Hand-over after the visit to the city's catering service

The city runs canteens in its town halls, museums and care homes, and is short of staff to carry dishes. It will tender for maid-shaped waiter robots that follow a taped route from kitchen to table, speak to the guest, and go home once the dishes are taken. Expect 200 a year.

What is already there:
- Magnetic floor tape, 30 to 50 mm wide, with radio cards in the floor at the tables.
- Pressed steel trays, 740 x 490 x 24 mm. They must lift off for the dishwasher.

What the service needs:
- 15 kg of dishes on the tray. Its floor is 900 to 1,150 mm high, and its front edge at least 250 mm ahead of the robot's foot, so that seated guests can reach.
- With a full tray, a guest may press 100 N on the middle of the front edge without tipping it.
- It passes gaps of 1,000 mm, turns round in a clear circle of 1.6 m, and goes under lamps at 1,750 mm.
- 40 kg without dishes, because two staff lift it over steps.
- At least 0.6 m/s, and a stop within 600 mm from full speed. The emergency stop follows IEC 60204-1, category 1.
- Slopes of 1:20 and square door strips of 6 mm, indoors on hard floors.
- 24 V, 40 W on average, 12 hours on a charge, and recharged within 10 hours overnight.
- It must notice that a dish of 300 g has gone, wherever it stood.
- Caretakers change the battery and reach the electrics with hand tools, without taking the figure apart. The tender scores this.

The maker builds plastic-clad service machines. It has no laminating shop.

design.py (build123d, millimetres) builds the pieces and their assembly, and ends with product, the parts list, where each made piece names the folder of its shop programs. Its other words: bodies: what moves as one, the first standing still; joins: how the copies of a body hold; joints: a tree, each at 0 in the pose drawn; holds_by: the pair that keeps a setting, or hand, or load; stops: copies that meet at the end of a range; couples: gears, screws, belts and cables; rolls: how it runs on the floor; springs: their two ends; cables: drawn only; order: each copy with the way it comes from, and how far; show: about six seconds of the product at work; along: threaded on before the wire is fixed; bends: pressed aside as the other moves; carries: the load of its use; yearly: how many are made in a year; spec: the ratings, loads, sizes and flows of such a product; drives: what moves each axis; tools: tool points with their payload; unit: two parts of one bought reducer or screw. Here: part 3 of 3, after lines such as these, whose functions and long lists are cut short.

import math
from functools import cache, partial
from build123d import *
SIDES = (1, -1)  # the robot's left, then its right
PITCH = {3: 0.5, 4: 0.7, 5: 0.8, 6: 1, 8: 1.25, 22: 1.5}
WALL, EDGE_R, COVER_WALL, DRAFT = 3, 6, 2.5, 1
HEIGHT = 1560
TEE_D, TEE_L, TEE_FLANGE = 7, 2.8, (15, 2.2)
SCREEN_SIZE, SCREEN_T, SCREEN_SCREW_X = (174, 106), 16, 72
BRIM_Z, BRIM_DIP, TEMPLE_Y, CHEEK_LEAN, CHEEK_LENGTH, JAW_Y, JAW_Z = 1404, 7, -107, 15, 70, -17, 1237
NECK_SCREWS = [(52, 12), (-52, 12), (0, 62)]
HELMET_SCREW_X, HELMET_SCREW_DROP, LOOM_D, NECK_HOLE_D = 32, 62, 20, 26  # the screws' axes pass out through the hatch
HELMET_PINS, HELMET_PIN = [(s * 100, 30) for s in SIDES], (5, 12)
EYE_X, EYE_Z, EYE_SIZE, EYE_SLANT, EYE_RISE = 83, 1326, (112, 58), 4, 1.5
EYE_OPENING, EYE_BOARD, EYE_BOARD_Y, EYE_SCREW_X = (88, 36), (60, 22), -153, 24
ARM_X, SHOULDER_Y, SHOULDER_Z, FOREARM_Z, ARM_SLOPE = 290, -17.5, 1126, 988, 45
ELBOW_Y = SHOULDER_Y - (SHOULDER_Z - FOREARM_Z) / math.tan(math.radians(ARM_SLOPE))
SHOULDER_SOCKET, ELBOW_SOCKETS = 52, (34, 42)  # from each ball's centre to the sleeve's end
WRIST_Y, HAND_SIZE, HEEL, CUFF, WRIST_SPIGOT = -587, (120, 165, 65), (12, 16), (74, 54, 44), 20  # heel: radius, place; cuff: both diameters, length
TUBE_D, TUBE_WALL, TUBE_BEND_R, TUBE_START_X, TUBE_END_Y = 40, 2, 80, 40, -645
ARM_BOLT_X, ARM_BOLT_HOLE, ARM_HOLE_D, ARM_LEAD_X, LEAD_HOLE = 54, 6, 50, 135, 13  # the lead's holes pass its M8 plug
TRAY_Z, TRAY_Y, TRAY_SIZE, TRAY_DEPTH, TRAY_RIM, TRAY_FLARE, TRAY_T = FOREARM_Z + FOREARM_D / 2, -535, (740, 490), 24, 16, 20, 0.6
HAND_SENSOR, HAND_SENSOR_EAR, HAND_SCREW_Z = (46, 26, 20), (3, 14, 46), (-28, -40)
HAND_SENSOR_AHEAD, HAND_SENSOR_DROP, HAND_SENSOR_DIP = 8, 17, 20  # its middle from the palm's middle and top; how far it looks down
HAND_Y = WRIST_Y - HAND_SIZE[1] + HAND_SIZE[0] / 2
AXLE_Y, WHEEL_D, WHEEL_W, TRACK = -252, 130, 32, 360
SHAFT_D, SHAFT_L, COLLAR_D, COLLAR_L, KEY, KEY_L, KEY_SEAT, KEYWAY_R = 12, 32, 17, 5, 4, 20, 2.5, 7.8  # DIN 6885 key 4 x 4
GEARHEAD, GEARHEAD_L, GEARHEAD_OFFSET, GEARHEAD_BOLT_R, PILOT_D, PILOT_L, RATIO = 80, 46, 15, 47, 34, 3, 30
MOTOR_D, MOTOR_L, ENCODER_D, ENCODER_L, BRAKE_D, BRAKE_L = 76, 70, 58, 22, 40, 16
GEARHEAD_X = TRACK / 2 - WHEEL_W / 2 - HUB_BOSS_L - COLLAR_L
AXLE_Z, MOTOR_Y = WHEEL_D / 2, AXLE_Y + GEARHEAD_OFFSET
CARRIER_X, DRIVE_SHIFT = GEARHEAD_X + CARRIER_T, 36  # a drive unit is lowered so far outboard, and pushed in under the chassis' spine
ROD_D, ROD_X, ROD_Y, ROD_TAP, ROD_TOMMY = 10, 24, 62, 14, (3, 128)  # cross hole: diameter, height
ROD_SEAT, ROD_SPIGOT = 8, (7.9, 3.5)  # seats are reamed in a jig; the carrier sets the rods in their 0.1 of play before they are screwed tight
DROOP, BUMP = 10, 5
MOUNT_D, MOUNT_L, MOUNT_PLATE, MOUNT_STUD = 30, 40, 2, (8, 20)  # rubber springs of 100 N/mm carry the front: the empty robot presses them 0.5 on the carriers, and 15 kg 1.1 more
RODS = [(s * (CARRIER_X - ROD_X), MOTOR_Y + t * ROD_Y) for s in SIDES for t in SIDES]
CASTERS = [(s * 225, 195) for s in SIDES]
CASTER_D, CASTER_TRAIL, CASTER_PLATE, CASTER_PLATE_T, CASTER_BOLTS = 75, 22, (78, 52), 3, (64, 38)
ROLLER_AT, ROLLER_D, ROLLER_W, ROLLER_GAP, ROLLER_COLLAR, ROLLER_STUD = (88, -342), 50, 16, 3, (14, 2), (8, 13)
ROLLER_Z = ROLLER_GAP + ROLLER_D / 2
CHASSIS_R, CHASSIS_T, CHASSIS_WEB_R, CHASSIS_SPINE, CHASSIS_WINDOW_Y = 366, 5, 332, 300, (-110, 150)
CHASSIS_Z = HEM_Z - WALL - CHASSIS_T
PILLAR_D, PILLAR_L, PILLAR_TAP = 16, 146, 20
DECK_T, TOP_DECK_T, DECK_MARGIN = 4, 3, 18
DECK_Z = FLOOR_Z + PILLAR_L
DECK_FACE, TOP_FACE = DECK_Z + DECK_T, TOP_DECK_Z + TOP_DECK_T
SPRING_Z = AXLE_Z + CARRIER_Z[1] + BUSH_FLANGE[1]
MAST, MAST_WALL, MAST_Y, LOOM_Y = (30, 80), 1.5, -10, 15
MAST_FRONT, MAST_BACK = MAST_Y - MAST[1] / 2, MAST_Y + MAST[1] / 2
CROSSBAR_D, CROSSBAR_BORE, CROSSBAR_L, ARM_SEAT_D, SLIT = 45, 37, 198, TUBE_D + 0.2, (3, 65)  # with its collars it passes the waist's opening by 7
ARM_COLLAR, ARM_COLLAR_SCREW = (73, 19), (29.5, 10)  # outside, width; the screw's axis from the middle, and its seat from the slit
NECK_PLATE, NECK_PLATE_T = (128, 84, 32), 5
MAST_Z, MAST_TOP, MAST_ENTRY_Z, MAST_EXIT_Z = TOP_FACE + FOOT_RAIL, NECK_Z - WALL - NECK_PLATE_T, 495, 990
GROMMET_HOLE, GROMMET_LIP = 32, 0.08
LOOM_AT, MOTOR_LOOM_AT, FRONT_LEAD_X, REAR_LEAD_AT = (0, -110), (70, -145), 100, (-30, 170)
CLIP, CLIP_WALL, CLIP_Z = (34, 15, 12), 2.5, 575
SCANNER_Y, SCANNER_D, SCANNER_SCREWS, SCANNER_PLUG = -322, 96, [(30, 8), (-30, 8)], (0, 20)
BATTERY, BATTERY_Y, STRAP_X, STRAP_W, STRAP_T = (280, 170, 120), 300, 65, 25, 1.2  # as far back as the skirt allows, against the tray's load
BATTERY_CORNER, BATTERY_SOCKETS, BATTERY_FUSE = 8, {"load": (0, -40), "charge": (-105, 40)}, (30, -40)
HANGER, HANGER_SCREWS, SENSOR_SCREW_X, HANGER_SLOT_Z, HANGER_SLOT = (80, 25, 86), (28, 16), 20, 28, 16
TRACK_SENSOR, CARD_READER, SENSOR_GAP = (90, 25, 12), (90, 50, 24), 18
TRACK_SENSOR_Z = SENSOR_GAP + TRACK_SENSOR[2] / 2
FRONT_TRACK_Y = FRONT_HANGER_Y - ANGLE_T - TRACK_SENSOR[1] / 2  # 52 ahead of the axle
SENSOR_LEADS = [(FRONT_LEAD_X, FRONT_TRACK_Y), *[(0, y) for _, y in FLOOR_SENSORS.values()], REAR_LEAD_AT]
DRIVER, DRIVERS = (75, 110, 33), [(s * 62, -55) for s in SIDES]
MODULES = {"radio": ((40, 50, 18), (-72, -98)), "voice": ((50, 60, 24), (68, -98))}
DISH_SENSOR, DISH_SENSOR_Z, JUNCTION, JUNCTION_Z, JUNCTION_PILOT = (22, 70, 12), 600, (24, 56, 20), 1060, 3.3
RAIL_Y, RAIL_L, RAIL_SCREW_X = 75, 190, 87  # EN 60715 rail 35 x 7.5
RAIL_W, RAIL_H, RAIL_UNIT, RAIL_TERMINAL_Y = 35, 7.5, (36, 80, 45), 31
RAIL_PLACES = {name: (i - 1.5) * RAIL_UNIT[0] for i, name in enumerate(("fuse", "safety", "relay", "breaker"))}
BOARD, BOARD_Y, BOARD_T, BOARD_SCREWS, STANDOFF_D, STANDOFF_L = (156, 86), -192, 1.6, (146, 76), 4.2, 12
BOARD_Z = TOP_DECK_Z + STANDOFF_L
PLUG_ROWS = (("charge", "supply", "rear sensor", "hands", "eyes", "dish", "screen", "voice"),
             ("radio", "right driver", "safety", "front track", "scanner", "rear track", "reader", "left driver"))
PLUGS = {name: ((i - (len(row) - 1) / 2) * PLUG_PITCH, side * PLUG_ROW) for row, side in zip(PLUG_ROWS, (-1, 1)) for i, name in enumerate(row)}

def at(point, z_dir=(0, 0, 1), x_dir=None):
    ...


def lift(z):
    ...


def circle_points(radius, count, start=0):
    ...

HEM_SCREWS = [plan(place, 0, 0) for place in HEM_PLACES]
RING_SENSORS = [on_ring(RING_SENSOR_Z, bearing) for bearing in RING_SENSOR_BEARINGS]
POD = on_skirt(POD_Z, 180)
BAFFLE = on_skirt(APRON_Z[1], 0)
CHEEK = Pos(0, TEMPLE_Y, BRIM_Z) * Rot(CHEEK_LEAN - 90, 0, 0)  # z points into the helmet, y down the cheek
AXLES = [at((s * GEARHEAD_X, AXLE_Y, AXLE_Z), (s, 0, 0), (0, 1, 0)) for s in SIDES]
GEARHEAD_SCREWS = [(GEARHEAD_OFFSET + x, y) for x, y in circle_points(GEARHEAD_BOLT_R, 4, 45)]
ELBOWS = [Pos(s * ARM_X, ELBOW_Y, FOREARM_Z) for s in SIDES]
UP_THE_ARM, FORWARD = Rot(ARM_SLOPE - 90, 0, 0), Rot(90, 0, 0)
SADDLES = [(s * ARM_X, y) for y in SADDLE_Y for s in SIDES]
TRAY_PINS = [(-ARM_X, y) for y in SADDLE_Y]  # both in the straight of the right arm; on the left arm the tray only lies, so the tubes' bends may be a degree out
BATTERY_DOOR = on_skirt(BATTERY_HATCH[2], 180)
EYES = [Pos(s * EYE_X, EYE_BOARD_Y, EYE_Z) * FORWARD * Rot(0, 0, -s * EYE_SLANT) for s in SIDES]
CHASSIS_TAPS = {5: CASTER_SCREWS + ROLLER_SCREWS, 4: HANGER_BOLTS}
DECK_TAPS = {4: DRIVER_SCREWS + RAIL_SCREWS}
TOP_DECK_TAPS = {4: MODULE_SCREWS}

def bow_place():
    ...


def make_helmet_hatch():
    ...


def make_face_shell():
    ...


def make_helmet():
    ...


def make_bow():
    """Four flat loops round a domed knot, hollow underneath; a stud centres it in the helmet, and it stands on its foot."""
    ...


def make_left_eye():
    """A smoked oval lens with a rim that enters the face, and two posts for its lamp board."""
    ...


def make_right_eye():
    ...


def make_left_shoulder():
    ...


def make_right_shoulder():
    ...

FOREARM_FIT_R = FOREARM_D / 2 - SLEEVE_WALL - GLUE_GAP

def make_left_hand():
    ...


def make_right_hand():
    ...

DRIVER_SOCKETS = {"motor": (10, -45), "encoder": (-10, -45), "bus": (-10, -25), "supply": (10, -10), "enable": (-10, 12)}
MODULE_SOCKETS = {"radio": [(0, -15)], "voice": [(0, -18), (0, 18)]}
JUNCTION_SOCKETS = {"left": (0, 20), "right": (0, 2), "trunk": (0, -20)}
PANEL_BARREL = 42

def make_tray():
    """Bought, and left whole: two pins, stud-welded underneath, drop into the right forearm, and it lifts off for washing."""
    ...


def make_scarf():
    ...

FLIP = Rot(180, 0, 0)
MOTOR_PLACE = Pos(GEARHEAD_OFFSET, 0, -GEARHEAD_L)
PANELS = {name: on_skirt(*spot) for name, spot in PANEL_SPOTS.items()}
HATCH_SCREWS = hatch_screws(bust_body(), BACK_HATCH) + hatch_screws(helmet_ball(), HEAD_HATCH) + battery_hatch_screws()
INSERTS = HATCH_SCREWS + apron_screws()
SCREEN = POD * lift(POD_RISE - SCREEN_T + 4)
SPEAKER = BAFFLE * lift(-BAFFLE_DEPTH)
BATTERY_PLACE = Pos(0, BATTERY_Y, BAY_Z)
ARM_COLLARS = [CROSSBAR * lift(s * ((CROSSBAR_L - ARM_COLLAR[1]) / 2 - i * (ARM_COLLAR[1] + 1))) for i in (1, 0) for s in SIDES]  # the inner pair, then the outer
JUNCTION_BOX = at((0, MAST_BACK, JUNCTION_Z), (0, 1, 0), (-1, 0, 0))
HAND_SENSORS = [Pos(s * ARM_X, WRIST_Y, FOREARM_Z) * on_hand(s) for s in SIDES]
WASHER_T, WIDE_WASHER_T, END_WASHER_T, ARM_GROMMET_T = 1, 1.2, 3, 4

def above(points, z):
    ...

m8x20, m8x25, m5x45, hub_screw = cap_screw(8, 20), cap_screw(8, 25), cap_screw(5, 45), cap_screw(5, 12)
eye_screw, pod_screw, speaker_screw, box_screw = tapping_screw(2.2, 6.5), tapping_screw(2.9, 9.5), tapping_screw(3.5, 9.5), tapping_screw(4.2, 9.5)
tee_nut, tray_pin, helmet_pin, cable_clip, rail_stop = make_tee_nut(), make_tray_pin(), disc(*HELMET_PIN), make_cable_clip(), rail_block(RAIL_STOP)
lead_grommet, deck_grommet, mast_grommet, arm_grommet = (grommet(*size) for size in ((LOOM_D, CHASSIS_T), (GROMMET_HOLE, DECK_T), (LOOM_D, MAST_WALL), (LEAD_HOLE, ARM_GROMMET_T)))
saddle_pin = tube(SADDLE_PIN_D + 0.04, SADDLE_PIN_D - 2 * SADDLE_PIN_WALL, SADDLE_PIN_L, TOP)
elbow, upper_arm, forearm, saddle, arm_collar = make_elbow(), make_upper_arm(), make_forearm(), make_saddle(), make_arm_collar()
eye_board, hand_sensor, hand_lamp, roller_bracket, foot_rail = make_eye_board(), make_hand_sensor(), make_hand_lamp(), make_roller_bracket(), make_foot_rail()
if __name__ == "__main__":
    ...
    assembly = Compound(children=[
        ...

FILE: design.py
        *[at((s * ARM_LEAD_X, SHOULDER_Y + TUBE_D / 2, SHOULDER_Z), (0, -1, 0)) * arm_grommet for s in SIDES],  # Arm grommet
        *[place * arm_collar for place in ARM_COLLARS],  # Arm collar
        *[place * at((*ARM_COLLAR_SCREW, 0), (0, 1, 0)) * m8x25 for place in ARM_COLLARS],  # Collar screw
        *[at((s * ARM_BOLT_X, SHOULDER_Y + CROSSBAR_D / 2, SHOULDER_Z), (0, 1, 0)) * m5x45 for s in SIDES],  # Arm bolt
        Pos(ARM_X, SHOULDER_Y, SHOULDER_Z) * make_left_shoulder(),  # Left shoulder-1
        Pos(-ARM_X, SHOULDER_Y, SHOULDER_Z) * make_right_shoulder(),  # Right shoulder-1
        *[place * UP_THE_ARM * lift(ELBOW_SOCKETS[0]) * upper_arm for place in ELBOWS],  # Upper arm
        *[place * elbow for place in ELBOWS],  # Elbow
        *[place * FORWARD * lift(ELBOW_SOCKETS[1]) * forearm for place in ELBOWS],  # Forearm
        *[place * FORWARD * saddle for place in above(SADDLES, FOREARM_Z)],  # Saddle
        *[place * saddle_pin for place in above(SADDLES, FOREARM_Z + FOREARM_FIT_R - 0.5)],  # Saddle pin
        Pos(ARM_X, WRIST_Y, FOREARM_Z) * make_left_hand(),  # Left hand-1
        Pos(-ARM_X, WRIST_Y, FOREARM_Z) * make_right_hand(),  # Right hand-1
        Pos(0, TRAY_Y, TRAY_Z) * make_tray(),  # Tray-1
        *[place * tray_pin for place in above(TRAY_PINS, TRAY_Z)],  # Tray pin
        *[place * hand_sensor for place in HAND_SENSORS],  # Hand sensor
        *[Pos((place * Pos(-HAND_SENSOR[0] / 2, 0)).position) * Rot(HAND_SENSOR_DIP, 0, 0) * hand_lamp for place in HAND_SENSORS],  # Hand sensor lamp
        *[place * at((-HAND_SENSOR_EAR[0], 0, z), (-1, 0, 0)) * pod_screw for place in HAND_SENSORS for z in HAND_SCREW_Z],  # Hand sensor screw
        Location() * make_face_shell(),  # Face shell-1
        EYES[0] * make_left_eye(),  # Left eye-1
        EYES[1] * make_right_eye(),  # Right eye-1
        *[place * lift(-BOARD_T) * eye_board for place in EYES],  # Eye board
        *[place * Pos(s * EYE_SCREW_X, 0, -BOARD_T) * FLIP * eye_screw for place in EYES for s in SIDES],  # Eye screw
        *[place * helmet_pin for place in above(HELMET_PINS, JAW_Z - WALL - 1)],  # Helmet pin
        Location() * make_helmet(),  # Helmet-1
        Location() * make_helmet_hatch(),  # Helmet hatch-1
        bow_place() * make_bow(),  # Bow-1
        Location() * make_scarf(),  # Scarf-1
    ])


# ---- Product

BLUE, WHITE = "#0f47a3 paint", "white paint"
GEARMOTOR = "brushless servo gearmotor 24 V 60 W 3000 rpm with encoder, 0.05 N m spring-applied brake and 80 mm gearbox 30:1"
CASTER = "twin-wheel swivel castor 75 mm, 60 kg"
LASER_SCANNER = "laser obstacle scanner 24 V 3 W, range adjustable to 3 m, four fields chosen by two inputs, with clear contact"
FIELD_SENSOR = "time-of-flight obstacle sensor 24 V 1 W, 8 x 8 zones over 60 x 60 degrees, range 2 m, RS-485, clear contact, M8 socket"
SONAR = "ultrasonic sensor 22 mm, 24 V 0.7 W, beam 70 degrees, range 3 m, RS-485, clear contact"
RUBBER_SPRING = "cylindrical rubber buffer 30 x 40, 70 Shore A, 100 N/mm, 800 N, with M8 stud"
ROLLER = "nylon roller 50 x 16 with ball bearing on an M8 stud, 60 kg"
CHARGE_SOCKET = "keyed female charge socket 22 mm, 30 V 5 A, with break contact and tethered cap"
HANDS = ("left", "right")


def made(name, material, finish, **more):
    return {name: {"folder": name.lower().replace(" ", "_"), "material": material, "finish": finish, **more}}


def unit(name, finish, grams, **more):
    return {"bought": name, "finish": finish, "grams": grams, **more}


def thread(d, start, end, male=False):
    return {"male": male, "d": d, "pitch": PITCH[d], "from": list(start), "to": list(end)}


def taps(d, points, top, bottom):
    return [thread(d, (x, y, top), (x, y, bottom)) for x, y in points]


def plate_taps(holes, thickness):
    return [t for d, points in holes.items() for t in taps(d, points, thickness, 0)]


def end_taps(d, depth, spigot=0):
    return [thread(d, (0, 0, z), (0, 0, z + way * depth)) for z, way in ((-spigot, 1), (PILLAR_L + spigot, -1))]


def some(name, *numbers):
    return [f"{name}-{n}" for n in numbers]


def run(name, first, last):
    return some(name, *range(first, last + 1))


def vector(v):
    return [round(c, 3) for c in v]


def put(copies, way=None, travel=None, **more):
    step = {"put": [copies] if isinstance(copies, str) else copies, **more}
    return {**step, "from": vector(way), "travel": travel} if way else step


def group(name, steps, way, travel):
    return [{"group": name, "steps": steps}, put("@" + name, way, travel)]


def outward(place, sign=1):
    return tuple(Plane(place).z_dir * sign)


UP, DOWN, FRONT, BACK = (0, 0, 1), (0, 0, -1), (0, -1, 0), (0, 1, 0)
SENSOR_TAPS = [thread(4, (s * SENSOR_SCREW_X, 0, 0), (s * SENSOR_SCREW_X, -9, 0)) for s in SIDES]
PANEL_THREAD = [thread(22, (0, 0, 0), (0, 0, -16), male=True)]


def drive_steps(n, side):
    out, inner = (side, 0, 0), (-side, 0, 0)
    return [{"group": f"{HANDS[n - 1]} drive", "steps": [
        put(f"Motor carrier-{n}"), put(some("Bush", 2 * n - 1, 2 * n), DOWN, 90), put(some("Bush", 2 * n + 3, 2 * n + 4), UP, 20),
        put([f"{name}-{n}" for name in ("Gearhead", "Motor", "Rotor", "Output shaft")], inner, 60), put(run("Gearhead screw", 4 * n - 3, 4 * n), out, 60),
        put(f"Key-{n}", path=[[0, 8, 0], [side * 60, 0, 0]]),
        *group(f"{HANDS[n - 1]} wheel", [put(f"Wheel hub-{n}"), put(f"Tyre-{n}", out, 50)], out, 60),
        put(f"End washer-{n}", out, 50), put(f"End screw-{n}", out, 60)]},
        put(f"@{HANDS[n - 1]} drive", path=[[side * DRIVE_SHIFT, 0, 0], [0, 0, 260]])]


def arm_steps(n, side):
    hand = HANDS[n - 1].capitalize()
    arm_tube = f"{hand} arm tube-1"
    return group(f"{HANDS[n - 1]} arm", [
        put(arm_tube), put(f"{hand} shoulder-1", along=arm_tube), put(f"Upper arm-{n}", along=arm_tube), put(f"Elbow-{n}", along=arm_tube), put(f"Arm grommet-{n}", BACK, 20),
        put(some("Saddle", n, n + 2), FRONT, 340), put(some("Saddle pin", n, n + 2), UP, 30), put(f"Forearm-{n}", FRONT, 470), put(f"{hand} hand-1", FRONT, 100),
        put([f"Hand sensor-{n}", f"Hand sensor lamp-{n}"], (-side, 0, 0), 30), put(some("Hand sensor screw", 2 * n - 1, 2 * n), (-side, 0, 0), 70)], (side, 0, 0), 450)


def one_by_one(name, first, places, travel):
    """Each along the normal of its own place."""
    return [put(f"{name}-{n}", outward(place), travel) for n, place in enumerate(places, first)]


def from_inside(copies, place, travel):
    """Offered up along the wall's normal, from the skirt's open hem."""
    return put(copies, path=[vector(Vector(outward(place, -travel))), [0, 0, -HEIGHT / 2]])


RAIL_PARTS = ("Rail stop-2", "Fuse holder-1", "Safety relay-1", "Drive relay-1", "Breaker-1", "Rail stop-1")
ORDER = [
    put("Chassis-1"), put(run("Lead grommet", 1, 4) + run("Chassis grommet", 1, 2), UP, 20), put(run("Pillar", 1, 4), UP, 160), put(run("Pillar screw", 1, 4), DOWN, 130),
    *[put([f"Caster {part}-{n}" for part in ("plate", "fork", "wheel")], DOWN, 40) for n in (1, 2)], put(run("Caster screw", 1, 8), DOWN, 120),
    put(["Scanner-1", "Scanner window-1", "Scanner cap-1"], DOWN, 130), put(run("Scanner screw", 1, 2), UP, 30),
    *[step for n, names in enumerate((("Track sensor-1", "Front hanger-1"), ("Track sensor-2", "Sensor hanger-1"), ("Card reader-1", "Sensor hanger-2")), 1)
      for step in group(f"floor sensor {n}", [put(names[0]), put(names[1], BACK, 60), put(some("Sensor screw", 2 * n - 1, 2 * n), BACK, 40)], DOWN, 120)],
    put(run("Hanger screw", 1, 6), DOWN, 120), put(run("Roller bracket", 1, 2), DOWN, 110), put(run("Bracket screw", 1, 4), DOWN, 120),
    *[step for n, s in enumerate(SIDES, 1) for step in (put([f"Roller stud-{n}", f"Roller-{n}"], path=[[-s * 15, 0, 0], [0, -60, 0]]), put(f"Roller nut-{n}", (s, 0, 0), 40))],
    put(run("Buffer", 1, 4), UP, 160), *drive_steps(1, 1), *drive_steps(2, -1), put(run("Guide rod", 1, 4), UP, 160),
    put(run("Rod washer", 1, 4), DOWN, 120), put(run("Rod foot screw", 1, 4), DOWN, 120), put(run("Stop sleeve", 1, 4), UP, 80), put(run("Spring", 1, 4), UP, 80),
    *group("middle deck", [
        put("Middle deck-1"), put(run("Deck grommet", 1, 3), UP, 30), *[put([f"Rubber spring stud-{n}", f"Rubber spring-{n}"], DOWN, 30) for n in (1, 2)],
        put(run("Rubber spring nut", 1, 2), UP, 30), put(run("Pillar", 5, 6), UP, 20), put(run("Pillar screw", 9, 10), DOWN, 60)], UP, 60),
    put(run("Rod washer", 5, 8), UP, 40), put(run("Rod head screw", 1, 4) + run("Pillar screw", 11, 12), UP, 40),
    put(run("Servo driver", 1, 2), UP, 30), put("Rail-1", UP, 50), put(run("Deck screw", 1, 6), UP, 60),
    *[put(name, (1, 0, 0), 440) for name in RAIL_PARTS],
    put(run("Pillar stud", 1, 2), UP, 100), put(run("Pillar", 7, 8), UP, 90),
    *group("upper deck", [
        put("Top deck-1"), put(run("Standoff", 1, 4), DOWN, 20), put("Plate grommet-1", UP, 20), put("Main board-1", UP, 20), put(run("Board screw", 1, 4), UP, 40),
        put(["Radio-1", "Voice module-1"], UP, 30), put(run("Module screw", 1, 4), UP, 110)], UP, 30),
    *group("mast", [
        put("Mast foot-1"), *[put(f"Foot rail-{n}", (s, 0, 0), 20) for n, s in enumerate(SIDES, 1)], put("Mast-1", UP, 20), put("Crossbar-1", (1, 0, 0), 240), put("Neck plate-1", UP, 20),
        put("Mast grommet-1", FRONT, 40), put("Mast grommet-2", BACK, 60), put("Neck grommet-1", UP, 20), put(["Dish sensor-1", "Junction box-1"], BACK, 100), put(run("Junction screw", 1, 2), BACK, 100),
        *[put(copies, (s, 0, 0), 130) for n, s in enumerate(SIDES, 1) for copies in (some("Cable clip", n), some("Arm collar", n, n + 2))]], UP, 120),
    put(run("Pillar screw", 5, 8), UP, 800),
    put("Base ring-1", UP, 1200),
    *[step for n, place in enumerate(RING_SENSORS, 1) for step in (put(f"Ring sensor-{n}", outward(place), 80), from_inside(f"Panel nut-{n + 4}", place, 50))],
    *group("skirt", [
        put("Skirt-1"), put(run("Tee nut", 1, 3), DOWN, 800),
        *[put(f"Tee nut-{n}", path=[[0, 0, 20], [-x / 4, -y / 4, 0], [0, 0, -60]]) for n, (x, y) in enumerate(HEM_SCREWS, 6)],
        put("Hem trim-1", DOWN, 20), *one_by_one("Hatch insert", 5, INSERTS[4:], 300),
        {"group": "speaker", "steps": [put("Speaker baffle-1"), put("Speaker-1", outward(BAFFLE, -1), 40), put(run("Speaker screw", 1, 4), outward(BAFFLE, -1), 70)]},
        from_inside("@speaker", BAFFLE, 60),
        *group("screen", [put("Screen pod-1"), put("Touch screen-1", outward(POD), 30), put(run("Screen screw", 1, 2), outward(POD, -1), 40)], outward(POD), 300),
        from_inside(run("Pod screw", 1, 2), POD, 40),
        *[step for n, (names, place) in enumerate(zip(("Stop button-1", "Power switch-1", ["Charge socket-1", "Charge cap-1"], "Rear sensor-1"), PANELS.values()), 1)
          for step in (put(names, outward(place), 300), from_inside(f"Panel nut-{n}", place, 110))]], UP, 1100),
    put(run("Wide washer", 1, 6), DOWN, 120), put(run("Hem screw", 1, 6), DOWN, 120),
    put("Waist band-1", UP, 320), put(run("Shell washer", 1, 3), UP, 320), put(run("Shell screw", 1, 3), UP, 320),
    *group("torso", [put("Torso-1"), *one_by_one("Hatch insert", 1, INSERTS[:2], 120)], UP, 260),
    *arm_steps(1, 1), *arm_steps(2, -1), put(run("Arm bolt", 1, 2), BACK, 520), put(run("Collar screw", 1, 4), BACK, 520),
    put("Back hatch-1", BACK, 320), *one_by_one("Hatch screw", 1, HATCH_SCREWS[:2], 120),
    *group("face", [
        put("Face shell-1"), put(run("Helmet pin", 1, 2), UP, 200),
        *[put(f"Tee nut-{n + 3}", path=[vector(Vector(outward(CHEEK, -20))), [s * (EYE_X - HELMET_SCREW_X), 0, -12], [0, -150, 0]]) for n, s in enumerate(SIDES, 1)],
        *[step for n, hand in enumerate(HANDS, 1) for step in group(f"{hand} eye", [
            put(f"{hand.capitalize()} eye-1"), put(f"Eye board-{n}", BACK, 20), put(some("Eye screw", 2 * n - 1, 2 * n), BACK, 20)], FRONT, 90)]], UP, 40),
    put(run("Shell washer", 6, 8), UP, 240), put(run("Neck screw", 1, 3), UP, 240),
    *group("helmet", [put("Helmet-1"), put("Bow-1", outward(bow_place()), 60), *one_by_one("Hatch insert", 3, INSERTS[2:4], 100)], UP, 200),
    *[step for n in (4, 5) for step in group(f"helmet screw {n - 3}", [put(f"Shell washer-{n}"), put(f"Shell screw-{n}", outward(CHEEK), 20)], outward(CHEEK), 420)],
    put("Helmet hatch-1", BACK, 300), *one_by_one("Hatch screw", 3, HATCH_SCREWS[2:4], 100),
    {"group": "battery bay", "steps": [put("Battery bay-1"), put(run("Bay post", 1, 4), UP, 40)]}, put("@battery bay", path=[[0, 0, 160], [0, 400, 0]]), put(run("Bay screw", 1, 4), DOWN, 120),
    put("Battery-1", path=[[0, 0, 130], [0, 400, 0]]), put(run("Battery strap", 1, 2), in_place="threaded"),
    put("Battery hatch-1", outward(BATTERY_DOOR), 300), *one_by_one("Hatch screw", 5, HATCH_SCREWS[4:], 200),
    put("Apron-1", FRONT, 720), *one_by_one("Apron screw", 1, INSERTS[8:], 100),
    *group("tray", [put("Tray-1"), put(run("Tray pin", 1, 2), DOWN, 20)], UP, 560),
    put("Scarf-1", in_place="tied"),
]


def lead(d, finish, corners, last="frame", bend=None):
    """A cable along straight runs with round corners; a corner's fourth number is its own radius."""
    points = [Vector(*tuple(c)[:3]) for c in corners]
    ways = [(b - a).normalized() for a, b in zip(points, points[1:])]
    through = [(points[0], ways[0])]
    for corner, point, before, after in zip(corners[1:], points[1:], ways, ways[1:]):
        radius = tuple(corner)[3] if len(tuple(corner)) > 3 else bend or 3.2 * d
        reach = radius * math.tan(math.radians(before.get_angle(after)) / 2)
        through += [(point - before * reach, before), (point + after * reach, after)]
    through = [["frame", vector(p), vector(w)] for p, w in through] + [[last, vector(points[-1]), vector(ways[-1])]]
    return {"d": d, "finish": finish, "through": through}


def arch(start, end, z):
    return [start, (*start[:2], z), (*end[:2], z), end]


def plug(name):
    return PLUGS[name][0], BOARD_Y + PLUGS[name][1], BOARD_Z + BOARD_T


def terminal(name, x, side):
    return RAIL_PLACES[name] + x, RAIL_Y + side * RAIL_TERMINAL_Y, DECK_FACE + RAIL_H + RAIL_UNIT[2]


def driver_socket(n, name):
    return DRIVERS[n][0] + DRIVER_SOCKETS[name][0], DRIVERS[n][1] + DRIVER_SOCKETS[name][1], DECK_FACE + DRIVER[2]


def module_socket(name, i):
    (size, (x, y)), (u, v) = MODULES[name], MODULE_SOCKETS[name][i]
    return x + u, y + v, TOP_FACE + size[2]


LANES = dict(zip(PLUG_ROWS[1][1:], circle_points(8, len(PLUG_ROWS[1]) - 1, 140)))


def down_the_loom(name, z):
    """From its plug, through the grommets, down to height z."""
    x, y = (a + b for a, b in zip(LOOM_AT, LANES[name]))
    return arch(plug(name), (x, y, z), BOARD_Z + 30 + 5 * list(LANES).index(name))


def by_the_loom(name, end, z):
    """Down the loom to height z, across, and down to a socket."""
    return lead(4, SIGNAL, [*down_the_loom(name, z), (*end[:2], z), end])


def battery_socket(name):
    return tuple((BATTERY_PLACE * Pos(*BATTERY_SOCKETS[name], BATTERY[2] + 6)).position)


def in_clip(side, y):
    return side * (MAST[0] + CLIP[2]) / 2, MAST_Y + y


def to_back_of(place, depth):
    return [(place * lift(-k)).position for k in (depth + 45, depth)]


def up_to_skirt(start, z, lane, place, depth):
    """From a deck up beside the mast, to the back of a unit in the skirt."""
    approach, end = to_back_of(place, depth)
    return [*arch(start, (*lane, approach.Z - 10), z), approach, end]


def past_the_mast(name, x, y, z):
    """From its plug backward over the mast's foot."""
    return [*arch(plug(name), (x, MAST_FRONT - 40, z), z)[:3], (x, y, z)]


def up_the_mast(name, x, z):
    start = plug(name)
    return [start, (*start[:2], MAST_ENTRY_Z), (x, MAST_FRONT - 40, MAST_ENTRY_Z), (x, LOOM_Y, MAST_ENTRY_Z), (x, LOOM_Y, z)]


def junction_socket(name):
    """The socket, and a point behind it."""
    return [(JUNCTION_BOX * Pos(*JUNCTION_SOCKETS[name], JUNCTION[2] + k)).position for k in (0, 35)]


def hand_lead(n):
    """Drawn through the arm on the bench; its plug goes in at the torso's arm hole ahead of the tube."""
    side, (socket, behind_socket) = SIDES[n], junction_socket(HANDS[n])
    sensor = (HAND_SENSORS[n] * lift(-HAND_SENSOR[2] / 2)).position
    return [socket, behind_socket, (side * ARM_LEAD_X, behind_socket.Y, SHOULDER_Z), (side * ARM_LEAD_X, SHOULDER_Y, SHOULDER_Z),
            (side * ARM_X, SHOULDER_Y, SHOULDER_Z, TUBE_BEND_R), (side * ARM_X, ELBOW_Y, FOREARM_Z, TUBE_BEND_R), (side * ARM_X, HAND_Y, FOREARM_Z),
            (side * (ARM_X - 35), HAND_Y, sensor.Z), sensor]


def hands_trunk():
    socket, behind_socket = junction_socket("trunk")
    return [*up_the_mast("hands", -4, MAST_EXIT_Z), (0, behind_socket.Y, MAST_EXIT_Z), behind_socket, socket]


def motor_lead(n, name, d, along, lane):
    """Down through deck and chassis, and forward into its socket."""
    x, y = SIDES[n] * (MOTOR_LOOM_AT[0] + lane), MOTOR_LOOM_AT[1]
    end = (AXLES[n] * MOTOR_PLACE * Pos(*along)).position
    aside = [] if math.isclose(x, end.X) else [(end.X, end.Y + 25, end.Z)]
    return lead(d, "black rubber", [*arch(driver_socket(n, name), (x, y, end.Z), DECK_FACE + 65), *aside, end], last=f"{HANDS[n]} carrier")


def rear_leads():
    """From the sensor in the skirt down to those in the base ring, and from one of these to the next."""
    backs = [[to_back_of(place * Pos(4 * s, 0), PANEL_BARREL) for s in SIDES] for place in RING_SENSORS]
    approach, end = to_back_of(PANELS["rear sensor"] * Pos(-4, 0), PANEL_BARREL)
    down = [end, approach, (*REAR_LEAD_AT, 420), (*REAR_LEAD_AT, backs[0][0][0].Z), *backs[0][0]]
    return [down, *([*a[1][::-1], *b[0]] for a, b in zip(backs, backs[1:]))]


def eye_pad(n, x):
    return tuple((EYES[n] * Pos(x, 0, -BOARD_T)).position)


def behind(point, way):
    return point[0], point[1] + way, point[2]


def eye_leads(pin):
    """One core from the main board to the left eye, and one on to the right eye."""
    first, second, third = eye_pad(0, EYE_PAD_X + pin), eye_pad(0, pin - EYE_PAD_X), eye_pad(1, EYE_PAD_X + pin)
    x, y, z = plug("eyes")
    return ([(x + pin, y, z), (x + pin, y, MAST_ENTRY_Z), *up_the_mast("eyes", 3 + pin, 1212)[2:], (20 + pin, -70, 1216), (first[0], -118, 1290), behind(first, 38), first],
            [second, behind(second, 30 + pin), behind(third, 30 + pin), third])


POWER, SIGNAL = "red rubber", "grey rubber"
EYE_PAD_X, DISH_LEAD_Y = 8, MAST_BACK + DISH_SENSOR[2] / 2

# Supply
#   25.6 V, 14 A peak: battery, with its own 20 A fuse beside its socket > 16 A breaker, 2.5 mm2. The frame floats: only 1 megohm on the main board ties it to 0 V.
#   The 24 V rails carry the pack's own volts, from 20 when empty to 29.2 on charge: every unit on them is bought for that range, the drive relay and the safety relay as wide-range types.
#   Charge, 29.2 V, 3 A: charge socket > the battery's fused charge port, whose diode keeps the socket dead.
#   Drives, 24 V, 7 A peak each: breaker > drive relay > each servo driver, 1.5 mm2 > its motor and brake by the phase lead; the encoder lead comes back to the driver.
#   Logic, 24 V, 1.3 A: breaker > 3 A fuse > power switch > main board, 0.5 mm2; the board feeds the safety relay, and makes 5 V, 1 A for its controller and the eye lamps.
#   RS-485 with 24 V from the main board, on 4-pin plugs of one pinout: both track sensors, card reader, dish sensor, touch screen, radio, and voice module > speaker.
#   Every other pinout has a housing of its own. The leads of the drivers, the hand sensors (by the junction box) and the four rear sensors (one to the next) carry the bus too.
# Stopping, IEC 60204-1 category 1
#   Enable, 24 V: main board > charge socket's break contact > safety relay's instant contact > both drivers, which ramp down at 0.5 m/s2 when it opens.
#   Ahead, 24 V: scanner's clear contact > both hand sensors' > the drivers' forward limit inputs. Astern: the four rear sensors' contacts > their reverse limit inputs.
#   An open limit input stops that direction along the same ramp and leaves the other free, so the robot can back or swing away from what it stopped for.
#   The controller picks the scanner's field by two lines (straight, left, right, creep) and the hand sensors' by the bus. From 0.67 m/s it stops in 520, with 0.1 s of delay, and the fields
#   end 600 ahead of the tray's rim; there the hand sensors cover 1190 across, from 190 to 1120 high. At a table it creeps at 0.15 m/s, and the fields end 100 ahead.
#   While it creeps, the controller sets the drivers' stop ramp to 1 m/s2: it brakes in 11, and stands 16 after the stop button is struck.
#   Both contacts of the stop button are wired to the safety relay. 1.5 s later it drops the drive relay, and so applies the brakes; it resets only if that relay's mirror contact has closed.
#   The drivers never short the windings. Without power, brakes and rolling friction give 63 N: they stop the loaded robot and its rotors at 0.84 m/s2, and hold it on a 1:12 ramp (49 N).
#   It backs at 0.15 m/s, and stops for what is 250 behind the hem: three sensors in the base ring see feet and bags, the one in the skirt seats and table tops.
#   It does not start while the dish sensor reads more than the moment of 15 kg in the tray's middle.
# The motors' leads bend freely under the chassis as the suspension moves. But for the eyes, each line is a cable with both poles and its signal cores, drawn to one terminal at each end
CABLES = [
    lead(7, POWER, arch(battery_socket("load"), terminal("breaker", 0, 1), 345)),
    lead(6, POWER, arch(terminal("breaker", 9, -1), terminal("relay", 0, -1), 338)),
    lead(4, POWER, arch(terminal("breaker", -9, -1), terminal("fuse", 0, -1), 350)),
    *[lead(6, POWER, arch(terminal("relay", 9 * s, 1), driver_socket(n, "supply"), 378 + 9 * n)) for n, s in enumerate(SIDES)],
    *[motor_lead(n, "motor", 6, (MOTOR_D / 2 + 8, 0, -MOTOR_L / 2), 5) for n in (0, 1)],
    *[motor_lead(n, "encoder", 5, (ENCODER_D / 2 + 8, 0, -MOTOR_L - ENCODER_L / 2), -5) for n in (0, 1)],
    lead(5, POWER, [battery_socket("charge"), (*battery_socket("charge")[:2], 300), *to_back_of(PANELS["charge"] * Pos(0, -4), PANEL_BARREL)]),
    lead(4, "yellow rubber", [*past_the_mast("charge", -40, 150, 484), *to_back_of(PANELS["charge"] * Pos(0, 4), PANEL_BARREL)]),
    lead(4, POWER, up_to_skirt(terminal("fuse", 0, 1), 530, in_clip(-1, 0), PANELS["power"] * Pos(-4, 0), PANEL_BARREL)),
    lead(4, POWER, up_to_skirt(plug("supply"), 505, in_clip(-1, -10), PANELS["power"] * Pos(4, 0), PANEL_BARREL)),
    lead(5, "yellow rubber", up_to_skirt(terminal("safety", -9, 1), 515, in_clip(-1, 10), PANELS["stop"], PANEL_BARREL)),
    lead(4, "yellow rubber", arch(terminal("safety", 6, 1), terminal("relay", 0, 1), 330)),
    lead(4, "yellow rubber", [*down_the_loom("safety", 366), (*terminal("safety", 0, -1)[:2], 366), terminal("safety", 0, -1)]),
    *[lead(4, "yellow rubber", arch(terminal("safety", 9 * s, -1), driver_socket(n, "enable"), 358)) for n, s in enumerate(SIDES)],
    *[by_the_loom(f"{hand} driver", driver_socket(n, "bus"), 335) for n, hand in enumerate(HANDS)],
    by_the_loom("scanner", (SCANNER_PLUG[0], SCANNER_Y + SCANNER_PLUG[1], CHASSIS_Z + 12), 215),
    lead(4, SIGNAL, [*down_the_loom("front track", 190), (*SENSOR_LEADS[0], 190), (*SENSOR_LEADS[0], TRACK_SENSOR_Z), (TRACK_SENSOR[0] / 2, FRONT_TRACK_Y, TRACK_SENSOR_Z)]),
    lead(4, SIGNAL, [*down_the_loom("rear track", 180), (*SENSOR_LEADS[1], 130), (*SENSOR_LEADS[1], SENSOR_GAP + TRACK_SENSOR[2])]),
    by_the_loom("reader", (*SENSOR_LEADS[2], SENSOR_GAP + CARD_READER[2]), 206),
    *[lead(4, SIGNAL, arch(plug(name), module_socket(name, 0), 455)) for name in MODULES],
    lead(4, "black rubber", up_to_skirt(module_socket("voice", 1), 490, in_clip(1, -10), SPEAKER * Pos(22, 0), 45)),
    lead(4, SIGNAL, up_to_skirt(plug("screen"), 505, in_clip(1, 10), SCREEN * Pos(-4, 0), 0)),
    lead(4, SIGNAL, [*past_the_mast("rear sensor", -28, 150, 476), *to_back_of(PANELS["rear sensor"] * Pos(4, 0), PANEL_BARREL)]),
    *[lead(4, SIGNAL, route) for route in rear_leads()],
    lead(4, SIGNAL, [*past_the_mast("dish", 34, DISH_LEAD_Y, 484), (0, DISH_LEAD_Y, 484), (0, DISH_LEAD_Y, DISH_SENSOR_Z - DISH_SENSOR[1] / 2)]),
    lead(4, SIGNAL, hands_trunk()),
    *[lead(3, SIGNAL, hand_lead(n)) for n in (0, 1)],
    *[lead(1.6, colour, route, bend=10) for pin, colour in zip(SIDES, (POWER, "black rubber")) for route in eye_leads(pin)],
]

product = {
    "name": "Maid-shaped waiter robot",
    "yearly": 200,
    "pieces": {
        **made("Base ring", "ABS", WHITE), **made("Skirt", "PA6", BLUE), **made("Apron", "ABS", WHITE), **made("Waist band", "PA6", WHITE),
        **made("Torso", "PA6", BLUE), **made("Back hatch", "ABS", BLUE), **made("Face shell", "PA6", WHITE), **made("Helmet", "PA6", BLUE),
        **made("Helmet hatch", "ABS", BLUE), **made("Bow", "PA12", BLUE), **made("Left eye", "resin", "black plastic"), **made("Right eye", "resin", "black plastic"),
        **made("Screen pod", "ABS", BLUE), **made("Speaker baffle", "PA12", "black plastic"),
        **made("Left shoulder", "PA6", BLUE), **made("Right shoulder", "PA6", BLUE), **made("Elbow", "PA6", BLUE),
        **made("Left hand", "PA6", BLUE), **made("Right hand", "PA6", BLUE), **made("Saddle", "ABS", "white plastic"),
        **made("Upper arm", "ABS", WHITE), **made("Forearm", "ABS", WHITE),
        **made("Left arm tube", "aluminium 6061-T6", "aluminium"), **made("Right arm tube", "aluminium 6061-T6", "aluminium"),
        **made("Battery hatch", "ABS", BLUE), **made("Roller bracket", "mild steel S235", "black paint"),
        **made("Chassis", "aluminium 6061-T6", "aluminium", threads=plate_taps(CHASSIS_TAPS, CHASSIS_T)),
        **made("Middle deck", "aluminium 6061-T6", "aluminium", threads=plate_taps(DECK_TAPS, DECK_T)),
        **made("Top deck", "aluminium 6061-T6", "aluminium", threads=plate_taps(TOP_DECK_TAPS, TOP_DECK_T)),
        **made("Pillar", "aluminium 6061-T6", "aluminium", threads=end_taps(8, PILLAR_TAP)),
        **made("Guide rod", "stainless steel 303", "stainless steel", threads=end_taps(5, ROD_TAP, ROD_SPIGOT[1])),
        **made("Mast", "mild steel S235", "black paint"), **made("Mast foot", "mild steel S235", "black paint"), **made("Foot rail", "mild steel S235", "black paint"),
        **made("Crossbar", "mild steel S235", "black paint", threads=[thread(5, (0, -ARM_SEAT_D / 2, s * ARM_BOLT_X), (0, -CROSSBAR_D / 2, s * ARM_BOLT_X)) for s in SIDES]),
        **made("Neck plate", "mild steel S235", "black paint", threads=plate_taps({5: NECK_SCREWS}, NECK_PLATE_T)),
        **made("Battery bay", "aluminium 5052-H32", "aluminium"), **made("Sensor hanger", "aluminium 5052-H32", "aluminium"), **made("Front hanger", "aluminium 5052-H32", "aluminium"),
        **made("Motor carrier", "mild steel S235", "zinc steel"), **made("Wheel hub", "aluminium 6061-T6", "aluminium"),
        **made("Spring", "spring steel", "blackened steel"), **made("Stop sleeve", "acetal (POM)", "white plastic"), **made("Buffer", "rubber", "black rubber"),
        **made("Main board", "FR4", "green plastic"), **made("Eye board", "FR4", "green plastic"),
        "Gearhead": unit(GEARMOTOR, "aluminium", 520, material="aluminium A380", threads=taps(5, GEARHEAD_SCREWS, 0, -12)),
        "Motor": unit(GEARMOTOR, "black paint", 820), "Rotor": unit(GEARMOTOR, "steel", 240),
        "Output shaft": unit(GEARMOTOR, "steel", 120, material="steel C45", threads=taps(5, [(0, 0)], SHAFT_L, SHAFT_L - 13)),
        "Key": unit("DIN 6885 parallel key 4 x 4 x 20", "steel", 2.5, material="steel C45"),
        "Tyre": unit("polyurethane tyre 130 x 30, bore 106", "dark grey rubber", 155, material="TPU"),
        "Bush": unit("ISO 2795 sintered bronze flanged bush 10 x 16 x 8", "bronze", 10, material="sintered bronze"),
        "Caster plate": unit(CASTER, "zinc steel", 110), "Caster fork": unit(CASTER, "black plastic", 60), "Caster wheel": unit(CASTER, "dark grey plastic", 130),
        "Rubber spring": unit(RUBBER_SPRING, "black rubber", 32, material="rubber"),
        "Rubber spring stud": unit(RUBBER_SPRING, "zinc steel", 18, material="steel DC01", threads=[thread(MOUNT_STUD[0], (0, 0, MOUNT_STUD[1]), (0, 0, 0), male=True)]),
        "Roller": unit(ROLLER, "black plastic", 40, material="PA6"),
        "Roller stud": unit(ROLLER, "blackened steel", 16, material="steel C45", threads=[thread(ROLLER_STUD[0], (0, 0, -ROLLER_STUD[1]), (0, 0, 0), male=True)]),
        "Scanner": unit(LASER_SCANNER, "#16307a paint", 180, threads=taps(5, SCANNER_SCREWS, 0, -10)),
        "Scanner window": unit(LASER_SCANNER, "black plastic", 70), "Scanner cap": unit(LASER_SCANNER, "#e8862e plastic", 20),
        "Track sensor": unit("flat magnetic tape guide sensor 24 V, 8 points, RS-485", "black plastic", 45, threads=SENSOR_TAPS),
        "Card reader": unit("RFID floor card reader 24 V, RS-485", "black plastic", 110, threads=SENSOR_TAPS),
        "Battery": unit("LiFePO4 battery pack 25.6 V 24 Ah with protection board, thermistor, 20 A output fuse and 5 A fused charge port with blocking diode", "#2a78c8 plastic", 5600),
        "Battery strap": unit("hook-and-loop webbing strap 25 mm", "dark grey fabric", 15, material="fabric"),
        "Servo driver": unit("brushless servo driver 24 V, 5 A rated, 10 A peak, RS-485, quick-stop input, forward and reverse limit inputs, brake output, inrush limiter", "black paint", 230),
        "Rail": unit("EN 60715 top-hat rail 35 x 7.5 x 190", "zinc steel", 66, material="steel DC01"),
        "Fuse holder": unit("DIN rail fuse holder with a 3 A fuse, clip-on", "light grey plastic", 80),
        "Breaker": unit("two-pole DC circuit breaker 16 A, clip-on", "white plastic", 190),
        "Drive relay": unit("two-pole DIN rail contactor 25 A with mirror contact, wide-range coil 24 V (17 to 30 V) 2 W, clip-on", "light grey plastic", 150),
        "Safety relay": unit("two-channel safety relay 24 V (17 to 30 V) 2 W with instant and 1.5 s delayed contacts and feedback loop, clip-on", "yellow plastic", 180),
        "Rail stop": unit("DIN rail end stop 6 mm, clip-on", "light grey plastic", 8),
        "Junction box": unit("two-way M8 sensor junction box 24 V", "black plastic", 40), "Radio": unit("2.4 GHz remote control receiver 24 V, RS-485", "black plastic", 45),
        "Voice module": unit("voice playback module with 10 W amplifier, 24 V (9 to 32 V), RS-485", "black plastic", 80),
        "Speaker": unit("loudspeaker 100 mm, 8 ohm 10 W", "black paint", 330),
        "Touch screen": unit("7 inch touch screen 24 V 4 W, RS-485", "black plastic", 340, threads=taps(3, [(s * SCREEN_SCREW_X, 0) for s in SIDES], 0, 7)),
        "Stop button": unit("latching emergency stop button 22 mm, two normally closed contacts, 24 V 3 A", "red plastic", 45, threads=PANEL_THREAD),
        "Power switch": unit("latching two-pole power switch 22 mm, 24 V 5 A", "stainless steel", 35, threads=PANEL_THREAD),
        "Charge socket": unit(CHARGE_SOCKET, "black plastic", 30, threads=PANEL_THREAD), "Charge cap": unit(CHARGE_SOCKET, "black rubber", 3, material="rubber"),
        "Rear sensor": unit(SONAR, "#0f47a3 plastic", 25, threads=PANEL_THREAD), "Ring sensor": unit(SONAR + ", white", "white plastic", 25, threads=PANEL_THREAD),
        "Panel nut": unit("panel nut M22 x 1.5", "chrome", 7, material="brass C360", threads=taps(22, [(0, 0)], 0, 4)),
        "Dish sensor": unit("bond-on strain transducer with amplifier, 24 V, 250 microstrain by 0.1, RS-485", "stainless steel", 60),
        "Hand sensor": unit(FIELD_SENSOR, "grey plastic", 25), "Hand sensor lamp": unit(FIELD_SENSOR, "red plastic", 1),
        "Tray": unit("pressed stainless serving tray 740 x 490", "#6f7173 stainless steel", 1930, material="stainless steel 304"),
        "Tray pin": unit("ISO 13918 weld pin UT 6 x 10", "stainless steel", 2.3, material="stainless steel 304"),
        "Saddle pin": unit("ISO 13337 light spring pin 10 x 14", "stainless steel", 2.3, material="stainless spring steel 301"),
        "Arm collar": unit("one-piece clamp collar 45 x 73 x 19", "aluminium", 125, material="aluminium 6061-T6",
                           threads=[thread(8, (ARM_COLLAR_SCREW[0], -SLIT[0] / 2, 0), (ARM_COLLAR_SCREW[0], -21, 0))]),
        "Hem trim": unit("self-adhesive hollow bead 10 x 9, 2400 long", "white plastic", 105, material="TPE"),
        "Scarf": unit("hemmed polyester neckerchief", "#b4232d fabric", 35, material="fabric"),
        **{f"{name} grommet": unit(f"rubber grommet for a {hole} hole in {wall:g} mm plate", "black rubber", grams, material="rubber") for name, hole, wall, grams in (
            ("Plate", GROMMET_HOLE, TOP_DECK_T, 3), ("Deck", GROMMET_HOLE, DECK_T, 3), ("Chassis", GROMMET_HOLE, CHASSIS_T, 3.5), ("Lead", LOOM_D, CHASSIS_T, 2),
            ("Mast", LOOM_D, MAST_WALL, 1.5), ("Arm", LEAD_HOLE, ARM_GROMMET_T, 1), ("Neck", LOOM_D, NECK_PLATE_T, 2))},
        "Cable clip": unit("self-adhesive locking cable clip 34 x 15", "black plastic", 3.5, material="PA6"),
        "Tee nut": unit("knurled press-in tee nut M5 for plastics", "stainless steel", 3, material="stainless steel 304", threads=taps(5, [(0, 0)], -TEE_L, TEE_FLANGE[1])),
        "Wide washer": unit("ISO 7093 washer 5.3 x 15 x 1.2", "zinc steel", 1.5, material="steel DC01"),
        "Apron screw": {"bought": "ISO7380 M3x6", "finish": WHITE},
        **{name: unit("shaft end washer 5.3 x 20 x 3", "zinc steel", 7, material="steel DC01") for name in ("End washer", "Rod washer")},
        # Screws and studs in metal go in with medium thread locker
        **{name: {"bought": size} for size, names in {
            "ISO7380 M3x6": ("Board screw", "Hatch screw"), "ISO7380 M3x8": ("Screen screw",),
            "ISO7380 M4x6": ("Hanger screw", "Deck screw", "Module screw"), "ISO7380 M4x8": ("Sensor screw",),
            "ISO7380 M5x8": ("Caster screw", "Bracket screw"), "ISO7380 M5x16": ("Hem screw", "Rod foot screw", "Rod head screw"),
            "ISO7380 M5x12": ("Scanner screw", "Gearhead screw", "Shell screw", "Neck screw", "Bay screw"),
            "ISO4762 M5x12": ("End screw",), "ISO4762 M5x45": ("Arm bolt",), "ISO4762 M8x20": ("Pillar screw",), "ISO4762 M8x25": ("Collar screw",),
            "TAPPING 2.2x6.5": ("Eye screw",), "TAPPING 2.9x9.5": ("Pod screw", "Hand sensor screw"), "TAPPING 3.5x9.5": ("Speaker screw",), "TAPPING 4.2x9.5": ("Junction screw",),
            "ROD M8x30": ("Pillar stud",), "ISO2338 5x12": ("Helmet pin",), "ISO7089 M5": ("Shell washer",),
            "INSERT M3x4": ("Hatch insert",), "STANDOFF M3x12": ("Standoff",), "STANDOFF M5x30": ("Bay post",), "ISO4032 M8": ("Roller nut", "Rubber spring nut")}.items() for name in names},
    },
    "bodies": {
        "frame": [],
        **{f"{hand} carrier": [*(f"{name}-{n}" for name in ("Motor carrier", "Gearhead", "Motor")), *run("Gearhead screw", 4 * n - 3, 4 * n),
                               *some("Bush", 2 * n - 1, 2 * n, 2 * n + 3, 2 * n + 4), *some("Stop sleeve", 2 * n - 1, 2 * n)] for n, hand in enumerate(HANDS, 1)},
        **{f"{hand} wheel": [f"{name}-{n}" for name in ("Output shaft", "Key", "Wheel hub", "Tyre", "End washer", "End screw")] for n, hand in enumerate(HANDS, 1)},
        **{f"{hand} rotor": [f"Rotor-{n}"] for n, hand in enumerate(HANDS, 1)},
        **{f"caster {part} {n}": [f"Caster {part}-{n}"] for n in (1, 2) for part in ("fork", "wheel")},
        **{f"{hand} roller": [f"Roller-{n}"] for n, hand in enumerate(HANDS, 1)},
    },
    "joins": [
        *[[f"Bush-{n}", f"Motor carrier-{(n - 1) // 2 % 2 + 1}", "press"] for n in range(1, 9)],
        *[[f"Tyre-{n}", f"Wheel hub-{n}", "glue"] for n in (1, 2)],
        *[[f"Battery strap-{n}", name, "tie"] for n in (1, 2) for name in ("Battery-1", "Battery bay-1")],  # drawn tight through a buckle and closed on itself
        *[[name, "Rail-1", "clamp"] for name in RAIL_PARTS],
        *[[name, "Mast-1", "glue"] for name in [*run("Cable clip", 1, 2), "Dish sensor-1"]],
        *[[name, "Top deck-1", "press"] for name in run("Standoff", 1, 4)],
        *[[name, "Battery bay-1", "press"] for name in run("Bay post", 1, 4)],
        *[[f"Saddle pin-{n}", f"{HANDS[1 - n % 2].capitalize()} arm tube-1", "press"] for n in range(1, 5)],
        *[["Mast-1", name, "weld"] for name in ("Mast foot-1", "Crossbar-1", "Neck plate-1")],  # MIG fillets
        *[[name, "Mast foot-1", "weld"] for name in run("Foot rail", 1, 2)],
        *[[name, "Crossbar-1", "clamp"] for name in run("Arm collar", 1, 4)],  # two grip each arm with 280 N m, against 45 at full load and 132 with a hand on the tray's corner
        *[["Tray-1", name, "weld"] for name in run("Tray pin", 1, 2)],
        *[["Tray-1", name, "rests"] for name in (*run("Forearm", 1, 2), "Left hand-1", "Right hand-1")],
        ["Speaker baffle-1", "Skirt-1", "glue"], ["Hem trim-1", "Skirt-1", "glue"],  # polyamide is flamed and primed wherever it is bonded
        *[[name, "Skirt-1", "press"] for name in [*run("Tee nut", 1, 3), *run("Tee nut", 6, 11)]],
        *[[name, "Face shell-1", "press"] for name in [*run("Tee nut", 4, 5), *run("Helmet pin", 1, 2)]],
        *[[f"Hatch insert-{n}", "Torso-1" if n < 3 else "Helmet-1" if n < 5 else "Skirt-1", "press"] for n in range(1, len(INSERTS) + 1)],  # knurled, and melted in with a hot iron
        *[[name, "Face shell-1", "glue"] for name in ("Left eye-1", "Right eye-1")],
        ["Bow-1", "Helmet-1", "glue"],
        *[[a, b, "glue"] for n, hand in enumerate(("Left", "Right"), 1) for a, b in (
            (f"{hand} shoulder-1", f"Upper arm-{n}"), (f"Upper arm-{n}", f"Elbow-{n}"), (f"Elbow-{n}", f"Forearm-{n}"), (f"Forearm-{n}", f"{hand} hand-1"),
            (f"{hand} hand-1", f"{hand} arm tube-1"), (f"Saddle-{n}", f"{hand} arm tube-1"), (f"Saddle-{n + 2}", f"{hand} arm tube-1"))],
    ],
    "joints": [
        *[joint for hand, s in zip(HANDS, SIDES) for joint in (
            {"name": f"{hand} suspension", "type": "slide", "on": "frame", "moves": f"{hand} carrier", "at": [s * RODS[0][0], MOTOR_Y, SPRING_Z], "axis": [0, 0, 1], "range": [-DROOP, BUMP], "holds_by": "load"},
            {"name": f"{hand} wheel", "type": "hinge", "on": f"{hand} carrier", "moves": f"{hand} wheel", "at": [s * TRACK / 2, AXLE_Y, AXLE_Z], "axis": [1, 0, 0]},
            {"name": f"{hand} rotor", "type": "hinge", "on": f"{hand} carrier", "moves": f"{hand} rotor", "at": [s * (GEARHEAD_X - GEARHEAD_L), MOTOR_Y, AXLE_Z], "axis": [1, 0, 0]},
            {"name": f"{hand} roller", "type": "hinge", "on": "frame", "moves": f"{hand} roller", "at": [s * ROLLER_AT[0], ROLLER_AT[1], ROLLER_Z], "axis": [1, 0, 0]})],
        *[joint for n, (x, y) in enumerate(CASTERS, 1) for joint in (
            {"name": f"caster swivel {n}", "type": "hinge", "on": "frame", "moves": f"caster fork {n}", "at": [x, y, CHASSIS_Z - 12], "axis": [0, 0, 1]},
            {"name": f"caster wheel {n}", "type": "hinge", "on": f"caster fork {n}", "moves": f"caster wheel {n}", "at": [x, y + CASTER_TRAIL, CASTER_D / 2], "axis": [1, 0, 0]})],
    ],
    "stops": [stop for n, hand in enumerate(HANDS, 1) for stop in (
        {"joint": f"{hand} suspension", "at": -DROOP, "between": [f"Bush-{2 * n - 1}", f"Buffer-{3 * n - 2}"]},
        {"joint": f"{hand} suspension", "at": BUMP, "between": [f"Stop sleeve-{2 * n}", "Middle deck-1"]})],
    "springs": [{"copy": f"Spring-{n}", "from": [f"{HANDS[x < 0]} carrier", [x, y, SPRING_Z]], "to": ["frame", [x, y, DECK_Z]]} for n, (x, y) in enumerate(RODS, 1)],
    "bends": [[f"Rubber spring-{n}", f"Motor carrier-{n}"] for n in (1, 2)],
    "couples": [{"follows": f"{hand} rotor", "drive": f"{hand} wheel", "ratio": -RATIO, "between": [f"Rotor-{n}", f"Output shaft-{n}"], "unit": True} for n, hand in enumerate(HANDS, 1)],
    # 60 W at 3000 rpm is 0.19 N m; through 30:1 at 85 % that is 4.8 N m and 100 rpm, or 0.68 m/s
    "drives": [{"joint": f"{hand} wheel", "by": [f"Motor-{n}", f"Rotor-{n}"], "rated": 4.8, "peak": 8, "speed": 600, "brake": True} for n, hand in enumerate(HANDS, 1)],
    "rolls": {"along": [0, -1, 0], "wheels": [*([f"{hand} wheel", f"Tyre-{n}"] for n, hand in enumerate(HANDS, 1)), *([f"caster wheel {n}", f"Caster wheel-{n}"] for n in (1, 2))]},
    "tools": [{"on": "Tray-1", "at": [0, TRAY_Y, TRAY_Z + TRAY_T], "payload_kg": 15}],
    "carries": [{"on": ["Tray-1"], "newtons": 147}],
    "cables": CABLES,
    "order": ORDER,
    "show": [
        {"light": True, "seconds": 0.3},
        {"move": {"roll": 400}, "seconds": 1.3},
        *[{"move": {"roll": roll, **{f"{hand} suspension": z for hand in HANDS}}, "seconds": 0.4} for roll, z in ((600, 3), (800, 0))],
        {"move": {"roll": 1100}, "seconds": 1.2},
        {"light": True, "seconds": 0.8},
        {"move": {"roll": 860, **{f"caster swivel {n}": 180 for n in (1, 2)}}, "seconds": 1.8},
    ],
    "spec": {"size": [905, None, HEIGHT], "grams": 40000, "volts": 24, "watts": 40, "run_hours": 12},
}
